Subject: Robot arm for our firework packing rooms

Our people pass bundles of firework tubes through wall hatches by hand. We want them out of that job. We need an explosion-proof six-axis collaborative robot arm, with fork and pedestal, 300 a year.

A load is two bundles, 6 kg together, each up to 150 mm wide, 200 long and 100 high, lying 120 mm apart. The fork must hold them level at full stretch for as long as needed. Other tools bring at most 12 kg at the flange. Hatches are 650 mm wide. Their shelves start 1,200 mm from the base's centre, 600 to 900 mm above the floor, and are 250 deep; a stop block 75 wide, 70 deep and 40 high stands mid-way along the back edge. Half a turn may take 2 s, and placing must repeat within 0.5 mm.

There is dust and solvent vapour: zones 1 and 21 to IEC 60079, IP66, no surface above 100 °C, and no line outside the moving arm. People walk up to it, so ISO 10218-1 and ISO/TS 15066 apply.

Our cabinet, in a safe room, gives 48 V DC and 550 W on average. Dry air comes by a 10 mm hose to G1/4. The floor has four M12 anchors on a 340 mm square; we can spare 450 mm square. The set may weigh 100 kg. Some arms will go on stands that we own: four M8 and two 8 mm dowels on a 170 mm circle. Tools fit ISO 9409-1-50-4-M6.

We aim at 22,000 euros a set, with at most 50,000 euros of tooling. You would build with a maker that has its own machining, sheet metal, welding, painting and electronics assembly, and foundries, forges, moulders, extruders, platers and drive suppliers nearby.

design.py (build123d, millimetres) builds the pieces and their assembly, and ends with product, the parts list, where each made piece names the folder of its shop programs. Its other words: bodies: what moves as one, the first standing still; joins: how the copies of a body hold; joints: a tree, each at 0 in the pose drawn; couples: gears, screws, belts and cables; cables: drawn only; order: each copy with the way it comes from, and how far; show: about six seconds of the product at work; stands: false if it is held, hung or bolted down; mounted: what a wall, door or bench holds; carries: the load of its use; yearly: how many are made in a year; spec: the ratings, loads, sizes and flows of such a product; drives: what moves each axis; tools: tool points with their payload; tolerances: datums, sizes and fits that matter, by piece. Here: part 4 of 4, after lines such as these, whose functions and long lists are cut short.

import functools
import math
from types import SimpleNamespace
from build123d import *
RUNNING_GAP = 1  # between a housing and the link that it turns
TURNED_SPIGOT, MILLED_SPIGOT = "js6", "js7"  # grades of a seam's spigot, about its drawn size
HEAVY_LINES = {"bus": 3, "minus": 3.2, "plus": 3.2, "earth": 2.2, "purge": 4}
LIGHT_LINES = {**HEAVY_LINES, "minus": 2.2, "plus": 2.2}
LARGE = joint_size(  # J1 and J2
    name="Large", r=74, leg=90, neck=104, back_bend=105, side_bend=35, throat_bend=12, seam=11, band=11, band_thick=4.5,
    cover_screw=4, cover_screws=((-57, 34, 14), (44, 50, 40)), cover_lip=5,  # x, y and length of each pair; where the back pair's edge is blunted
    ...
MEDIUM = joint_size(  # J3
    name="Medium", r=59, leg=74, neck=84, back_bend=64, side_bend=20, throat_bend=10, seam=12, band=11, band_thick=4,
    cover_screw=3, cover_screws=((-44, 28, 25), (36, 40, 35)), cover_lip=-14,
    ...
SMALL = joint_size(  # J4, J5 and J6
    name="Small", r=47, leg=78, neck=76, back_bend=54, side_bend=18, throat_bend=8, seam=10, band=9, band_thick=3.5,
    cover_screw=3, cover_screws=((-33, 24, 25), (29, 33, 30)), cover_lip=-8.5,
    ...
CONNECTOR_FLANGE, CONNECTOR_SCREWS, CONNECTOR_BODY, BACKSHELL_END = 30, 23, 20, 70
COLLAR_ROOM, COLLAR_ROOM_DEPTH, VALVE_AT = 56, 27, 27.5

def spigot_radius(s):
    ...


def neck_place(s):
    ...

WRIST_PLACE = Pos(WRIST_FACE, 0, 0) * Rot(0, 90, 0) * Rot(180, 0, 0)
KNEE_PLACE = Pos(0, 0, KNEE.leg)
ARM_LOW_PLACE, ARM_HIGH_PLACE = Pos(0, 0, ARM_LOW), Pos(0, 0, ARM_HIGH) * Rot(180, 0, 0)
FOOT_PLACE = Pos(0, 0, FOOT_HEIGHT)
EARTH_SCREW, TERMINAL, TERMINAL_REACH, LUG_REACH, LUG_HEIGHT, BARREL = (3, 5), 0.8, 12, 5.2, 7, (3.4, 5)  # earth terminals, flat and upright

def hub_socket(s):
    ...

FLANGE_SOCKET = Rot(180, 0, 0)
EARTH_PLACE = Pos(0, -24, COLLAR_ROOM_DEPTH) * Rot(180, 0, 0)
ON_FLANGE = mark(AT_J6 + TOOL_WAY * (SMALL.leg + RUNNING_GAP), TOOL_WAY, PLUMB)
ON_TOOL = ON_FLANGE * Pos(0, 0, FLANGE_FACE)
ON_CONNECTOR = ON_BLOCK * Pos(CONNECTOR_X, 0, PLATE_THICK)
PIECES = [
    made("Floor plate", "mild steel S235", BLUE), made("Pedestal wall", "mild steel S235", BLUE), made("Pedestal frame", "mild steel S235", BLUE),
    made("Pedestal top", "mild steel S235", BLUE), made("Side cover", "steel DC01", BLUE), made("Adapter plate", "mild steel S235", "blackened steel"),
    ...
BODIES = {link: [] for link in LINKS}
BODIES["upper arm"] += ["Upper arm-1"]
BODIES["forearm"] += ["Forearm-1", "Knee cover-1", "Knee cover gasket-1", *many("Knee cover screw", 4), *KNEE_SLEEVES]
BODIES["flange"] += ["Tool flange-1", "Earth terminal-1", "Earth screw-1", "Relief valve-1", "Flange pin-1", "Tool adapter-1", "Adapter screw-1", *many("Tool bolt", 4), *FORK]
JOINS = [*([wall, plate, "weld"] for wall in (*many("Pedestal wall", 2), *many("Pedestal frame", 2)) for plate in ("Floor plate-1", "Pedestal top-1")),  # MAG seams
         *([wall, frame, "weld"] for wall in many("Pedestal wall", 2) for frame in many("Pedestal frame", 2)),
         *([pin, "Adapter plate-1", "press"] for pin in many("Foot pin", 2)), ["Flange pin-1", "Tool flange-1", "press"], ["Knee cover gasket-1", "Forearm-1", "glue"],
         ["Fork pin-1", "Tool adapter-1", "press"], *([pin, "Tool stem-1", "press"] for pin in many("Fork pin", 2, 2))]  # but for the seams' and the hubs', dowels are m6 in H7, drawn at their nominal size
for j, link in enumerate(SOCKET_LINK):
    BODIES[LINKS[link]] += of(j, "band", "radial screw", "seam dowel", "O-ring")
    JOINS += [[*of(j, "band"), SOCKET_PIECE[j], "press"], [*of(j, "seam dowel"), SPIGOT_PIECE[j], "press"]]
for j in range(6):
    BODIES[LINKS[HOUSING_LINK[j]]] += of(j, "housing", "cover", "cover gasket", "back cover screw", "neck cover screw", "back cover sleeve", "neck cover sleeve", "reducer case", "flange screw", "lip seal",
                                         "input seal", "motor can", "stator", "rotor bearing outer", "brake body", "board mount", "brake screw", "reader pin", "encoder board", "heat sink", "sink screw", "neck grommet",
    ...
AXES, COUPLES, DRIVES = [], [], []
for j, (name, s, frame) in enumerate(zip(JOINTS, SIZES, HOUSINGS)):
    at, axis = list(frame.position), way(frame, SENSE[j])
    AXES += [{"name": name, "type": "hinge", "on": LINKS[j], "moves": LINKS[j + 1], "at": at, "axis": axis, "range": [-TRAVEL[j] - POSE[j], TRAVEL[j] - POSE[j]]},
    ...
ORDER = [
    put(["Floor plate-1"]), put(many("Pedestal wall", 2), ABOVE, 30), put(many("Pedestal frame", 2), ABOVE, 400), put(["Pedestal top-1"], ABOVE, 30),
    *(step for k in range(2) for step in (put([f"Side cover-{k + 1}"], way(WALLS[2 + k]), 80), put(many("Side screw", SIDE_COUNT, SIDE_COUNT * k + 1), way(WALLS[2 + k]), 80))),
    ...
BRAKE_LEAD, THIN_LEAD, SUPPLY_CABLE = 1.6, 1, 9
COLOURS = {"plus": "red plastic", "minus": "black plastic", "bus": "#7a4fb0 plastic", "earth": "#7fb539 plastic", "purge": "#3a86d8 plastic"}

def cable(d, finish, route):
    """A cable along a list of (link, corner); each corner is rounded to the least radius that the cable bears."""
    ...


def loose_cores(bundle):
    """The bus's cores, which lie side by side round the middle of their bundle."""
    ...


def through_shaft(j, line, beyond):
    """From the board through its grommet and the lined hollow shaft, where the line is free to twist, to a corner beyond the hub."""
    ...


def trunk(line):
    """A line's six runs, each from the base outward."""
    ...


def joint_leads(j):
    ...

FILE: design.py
# Supply: 48 V DC, 12 A mean and 30 A peak, from the control cabinet (left out, with its 20 A breaker, contactor and braking resistor), through the black
#   cable, plug and receptacle; then red and black wires from board to board, on XT30 plugs. The controller plans each move within this power.
# Motors, rated and peak (rms): J1 and J2 19 and 29 A on 2.5 mm2, J3 13 and 19 A on 1.5 mm2, from the large board's MR60 socket; J4 to J6 5.4 and 7.5 A on 0.75 mm2,
#   from the small board's MR30. The three orange leads get their plug when the cartridge is in its housing.
# Brakes: 48 V 8 W, spring applied; a yellow lead to the board's fused brake switch. Thermistors: a white lead to the same plug.
# Encoders: motor and output rings face one reading board; a grey ribbon takes SPI and 3.3 V to the drive board. The cabinet keeps each axis's count of turns.
# Bus: six loose violet cores carry CAN (a twisted pair), stop channel A (two cores, 48 V 1 A, fused at 1.25 A in the cabinet), stop channel B and the boards' control supply
#   (48 V 0.1 A each, fused at 0.5 A). All return by the black wire, which the contactor never opens; if that wire breaks, the joints beyond it lose both channels and brake.
#   A 54 V TVS array guards the CAN pair at each of a board's two bus sockets.
# Stop: channel A feeds the brakes and enables the gate drivers; channel B feeds the gate drivers and closes a second switch in each brake's circuit. The stop button drops both
#   and opens the contactor; the purge monitor cuts everything. With the contactor open, a key switch restores the channels so that one brake at a time can be released. J6's board closes the bus's terminator.
# Earth: a green-yellow wire runs from the foot over each joint's heat sink to the flange, past all bearings; the site's bonding conductor goes under the screw at the back of the foot.
# Purge: the blue hose takes air from the inlet into the tool flange; it returns through the hollow shafts, the motors' windows and the links to the exhaust valve.
#   A barbed union under each cover parts the hose for service; it is drawn in one length
OUTLET = (ON_CONNECTOR * Pos(0, 0, BACKSHELL_END)).position
ON_FLOOR = SUPPLY_CABLE / 2 - OUTLET.Z
DROOP = [((0, 0, 0), [0, -1, 0]), ((0, -34, -34), [-0.04, -0.15, -1]), ((-22, -42, -160), [-0.3, 0, -1]), ((-70, -50, -330), [-0.25, -0.1, -1]),
         ((-170, -85, ON_FLOOR), [-1, -0.3, 0]), ((-330, -110, ON_FLOOR), [-1, 0, 0])]
CABLES = [
    {"d": SUPPLY_CABLE, "finish": "black rubber", "through": [["base", list(OUTLET + offset), along] for offset, along in DROOP]},
    *(cable((HEAVY_LINES if k < 3 else LIGHT_LINES)[line], COLOURS[line], run) for line in ("plus", "minus", "earth") for k, run in enumerate(trunk(line))),
    *(core for run in trunk("bus") for core in loose_cores(cable(HEAVY_LINES["bus"], COLOURS["bus"], run))),
    cable(HEAVY_LINES["purge"], COLOURS["purge"], [corner for run in (*trunk("purge"), through_shaft(5, "purge", COLLAR_ROOM_DEPTH - 6)) for corner in run]),
    cable(HEAVY_LINES["earth"], COLOURS["earth"],
          [*through_shaft(5, "earth", RUNNING_GAP + COLLAR_ROOM_DEPTH - 1.8), ("flange", (ON_FLANGE * EARTH_PLACE * Pos(0, -TERMINAL_REACH, 1.8)).position)]),
    *(lead for j in range(6) for lead in joint_leads(j))]


def seam_fit(s, place, radius, grade):
    """The tolerance of a seam's diameter, given at a point between the dowel and the first screw."""
    at = place * Rot(0, 0, 180 / (s.radial[2] + 1)) * Pos(radius, 0, -s.band / 2)
    return {"at": list(at.position), "size": grade}


def socket_fit(s, place):
    return seam_fit(s, place, s.spigot / 2, s.socket_grade)


def spigot_fit(s, place, grade=TURNED_SPIGOT):
    return seam_fit(s, place, spigot_radius(s), grade)


SEAM_FITS = {  # the radial screws clamp a socket only on a close spigot
    "Foot": [socket_fit(LARGE, FOOT_PLACE)],
    "Upper arm": [spigot_fit(LARGE, ARM_LOW_PLACE), spigot_fit(MEDIUM, ARM_HIGH_PLACE)],
    "Forearm": [socket_fit(MEDIUM, KNEE_PLACE), spigot_fit(SMALL, WRIST_PLACE, MILLED_SPIGOT)],
    "Tool flange": [socket_fit(SMALL, FLANGE_SOCKET)],
    **{f"{s.name} housing": [socket_fit(s, neck_place(s))] for s in (LARGE, MEDIUM, SMALL)},
    **{f"{s.name} output hub": [spigot_fit(s, hub_socket(s))] for s in (LARGE, MEDIUM, SMALL)}}

product = {
    "name": "Explosion-proof six-axis collaborative arm with fork and pedestal: 12 kg at most at the flange, 6 kg rated on the fork",
    "yearly": 300,
    "pieces": {name: entry for piece in PIECES for name, entry in piece.items()},
    "bodies": BODIES, "joins": JOINS, "joints": AXES, "couples": COUPLES, "drives": DRIVES, "cables": CABLES, "order": ORDER,
    "tolerances": {piece: {"features": fits} for piece, fits in SEAM_FITS.items()},
    "tools": [{"on": "Tool flange-1", "at": list(ON_TOOL.position), "payload_kg": 12}],
    "carries": [{"on": ["Blade-1"], "newtons": 60}],
    "stands": False, "mounted": ["Floor plate-1"],  # by four M12 floor anchors, which belong to the site
    "show": [
        {"move": {"J2": 12, "J3": -16, "J4": 4}, "seconds": 1},
        {"move": {"J2": -10, "J3": 0, "J4": 10}, "seconds": 1},
        {"move": {"J1": 110, "J5": 15}, "seconds": 1.5},
        {"move": {"J2": 15, "J3": -35, "J4": 20, "J6": 40}, "seconds": 1},
        {"move": {"J1": -255, "J2": -10, "J3": 0, "J4": 10, "J5": -30, "J6": 0}, "seconds": 2.5},
        {"move": {"J1": 0, "J2": 0, "J3": 0, "J4": 0, "J5": 0}, "seconds": 2}],
    "spec": {"grams": 80000, "volts": 48, "watts": 550, "ip": 66, "mates": [["Tool flange-1", "PCD 50"], ["Foot-1", "PCD 170"], ["Connection block-1", "G1/4"]]},
}
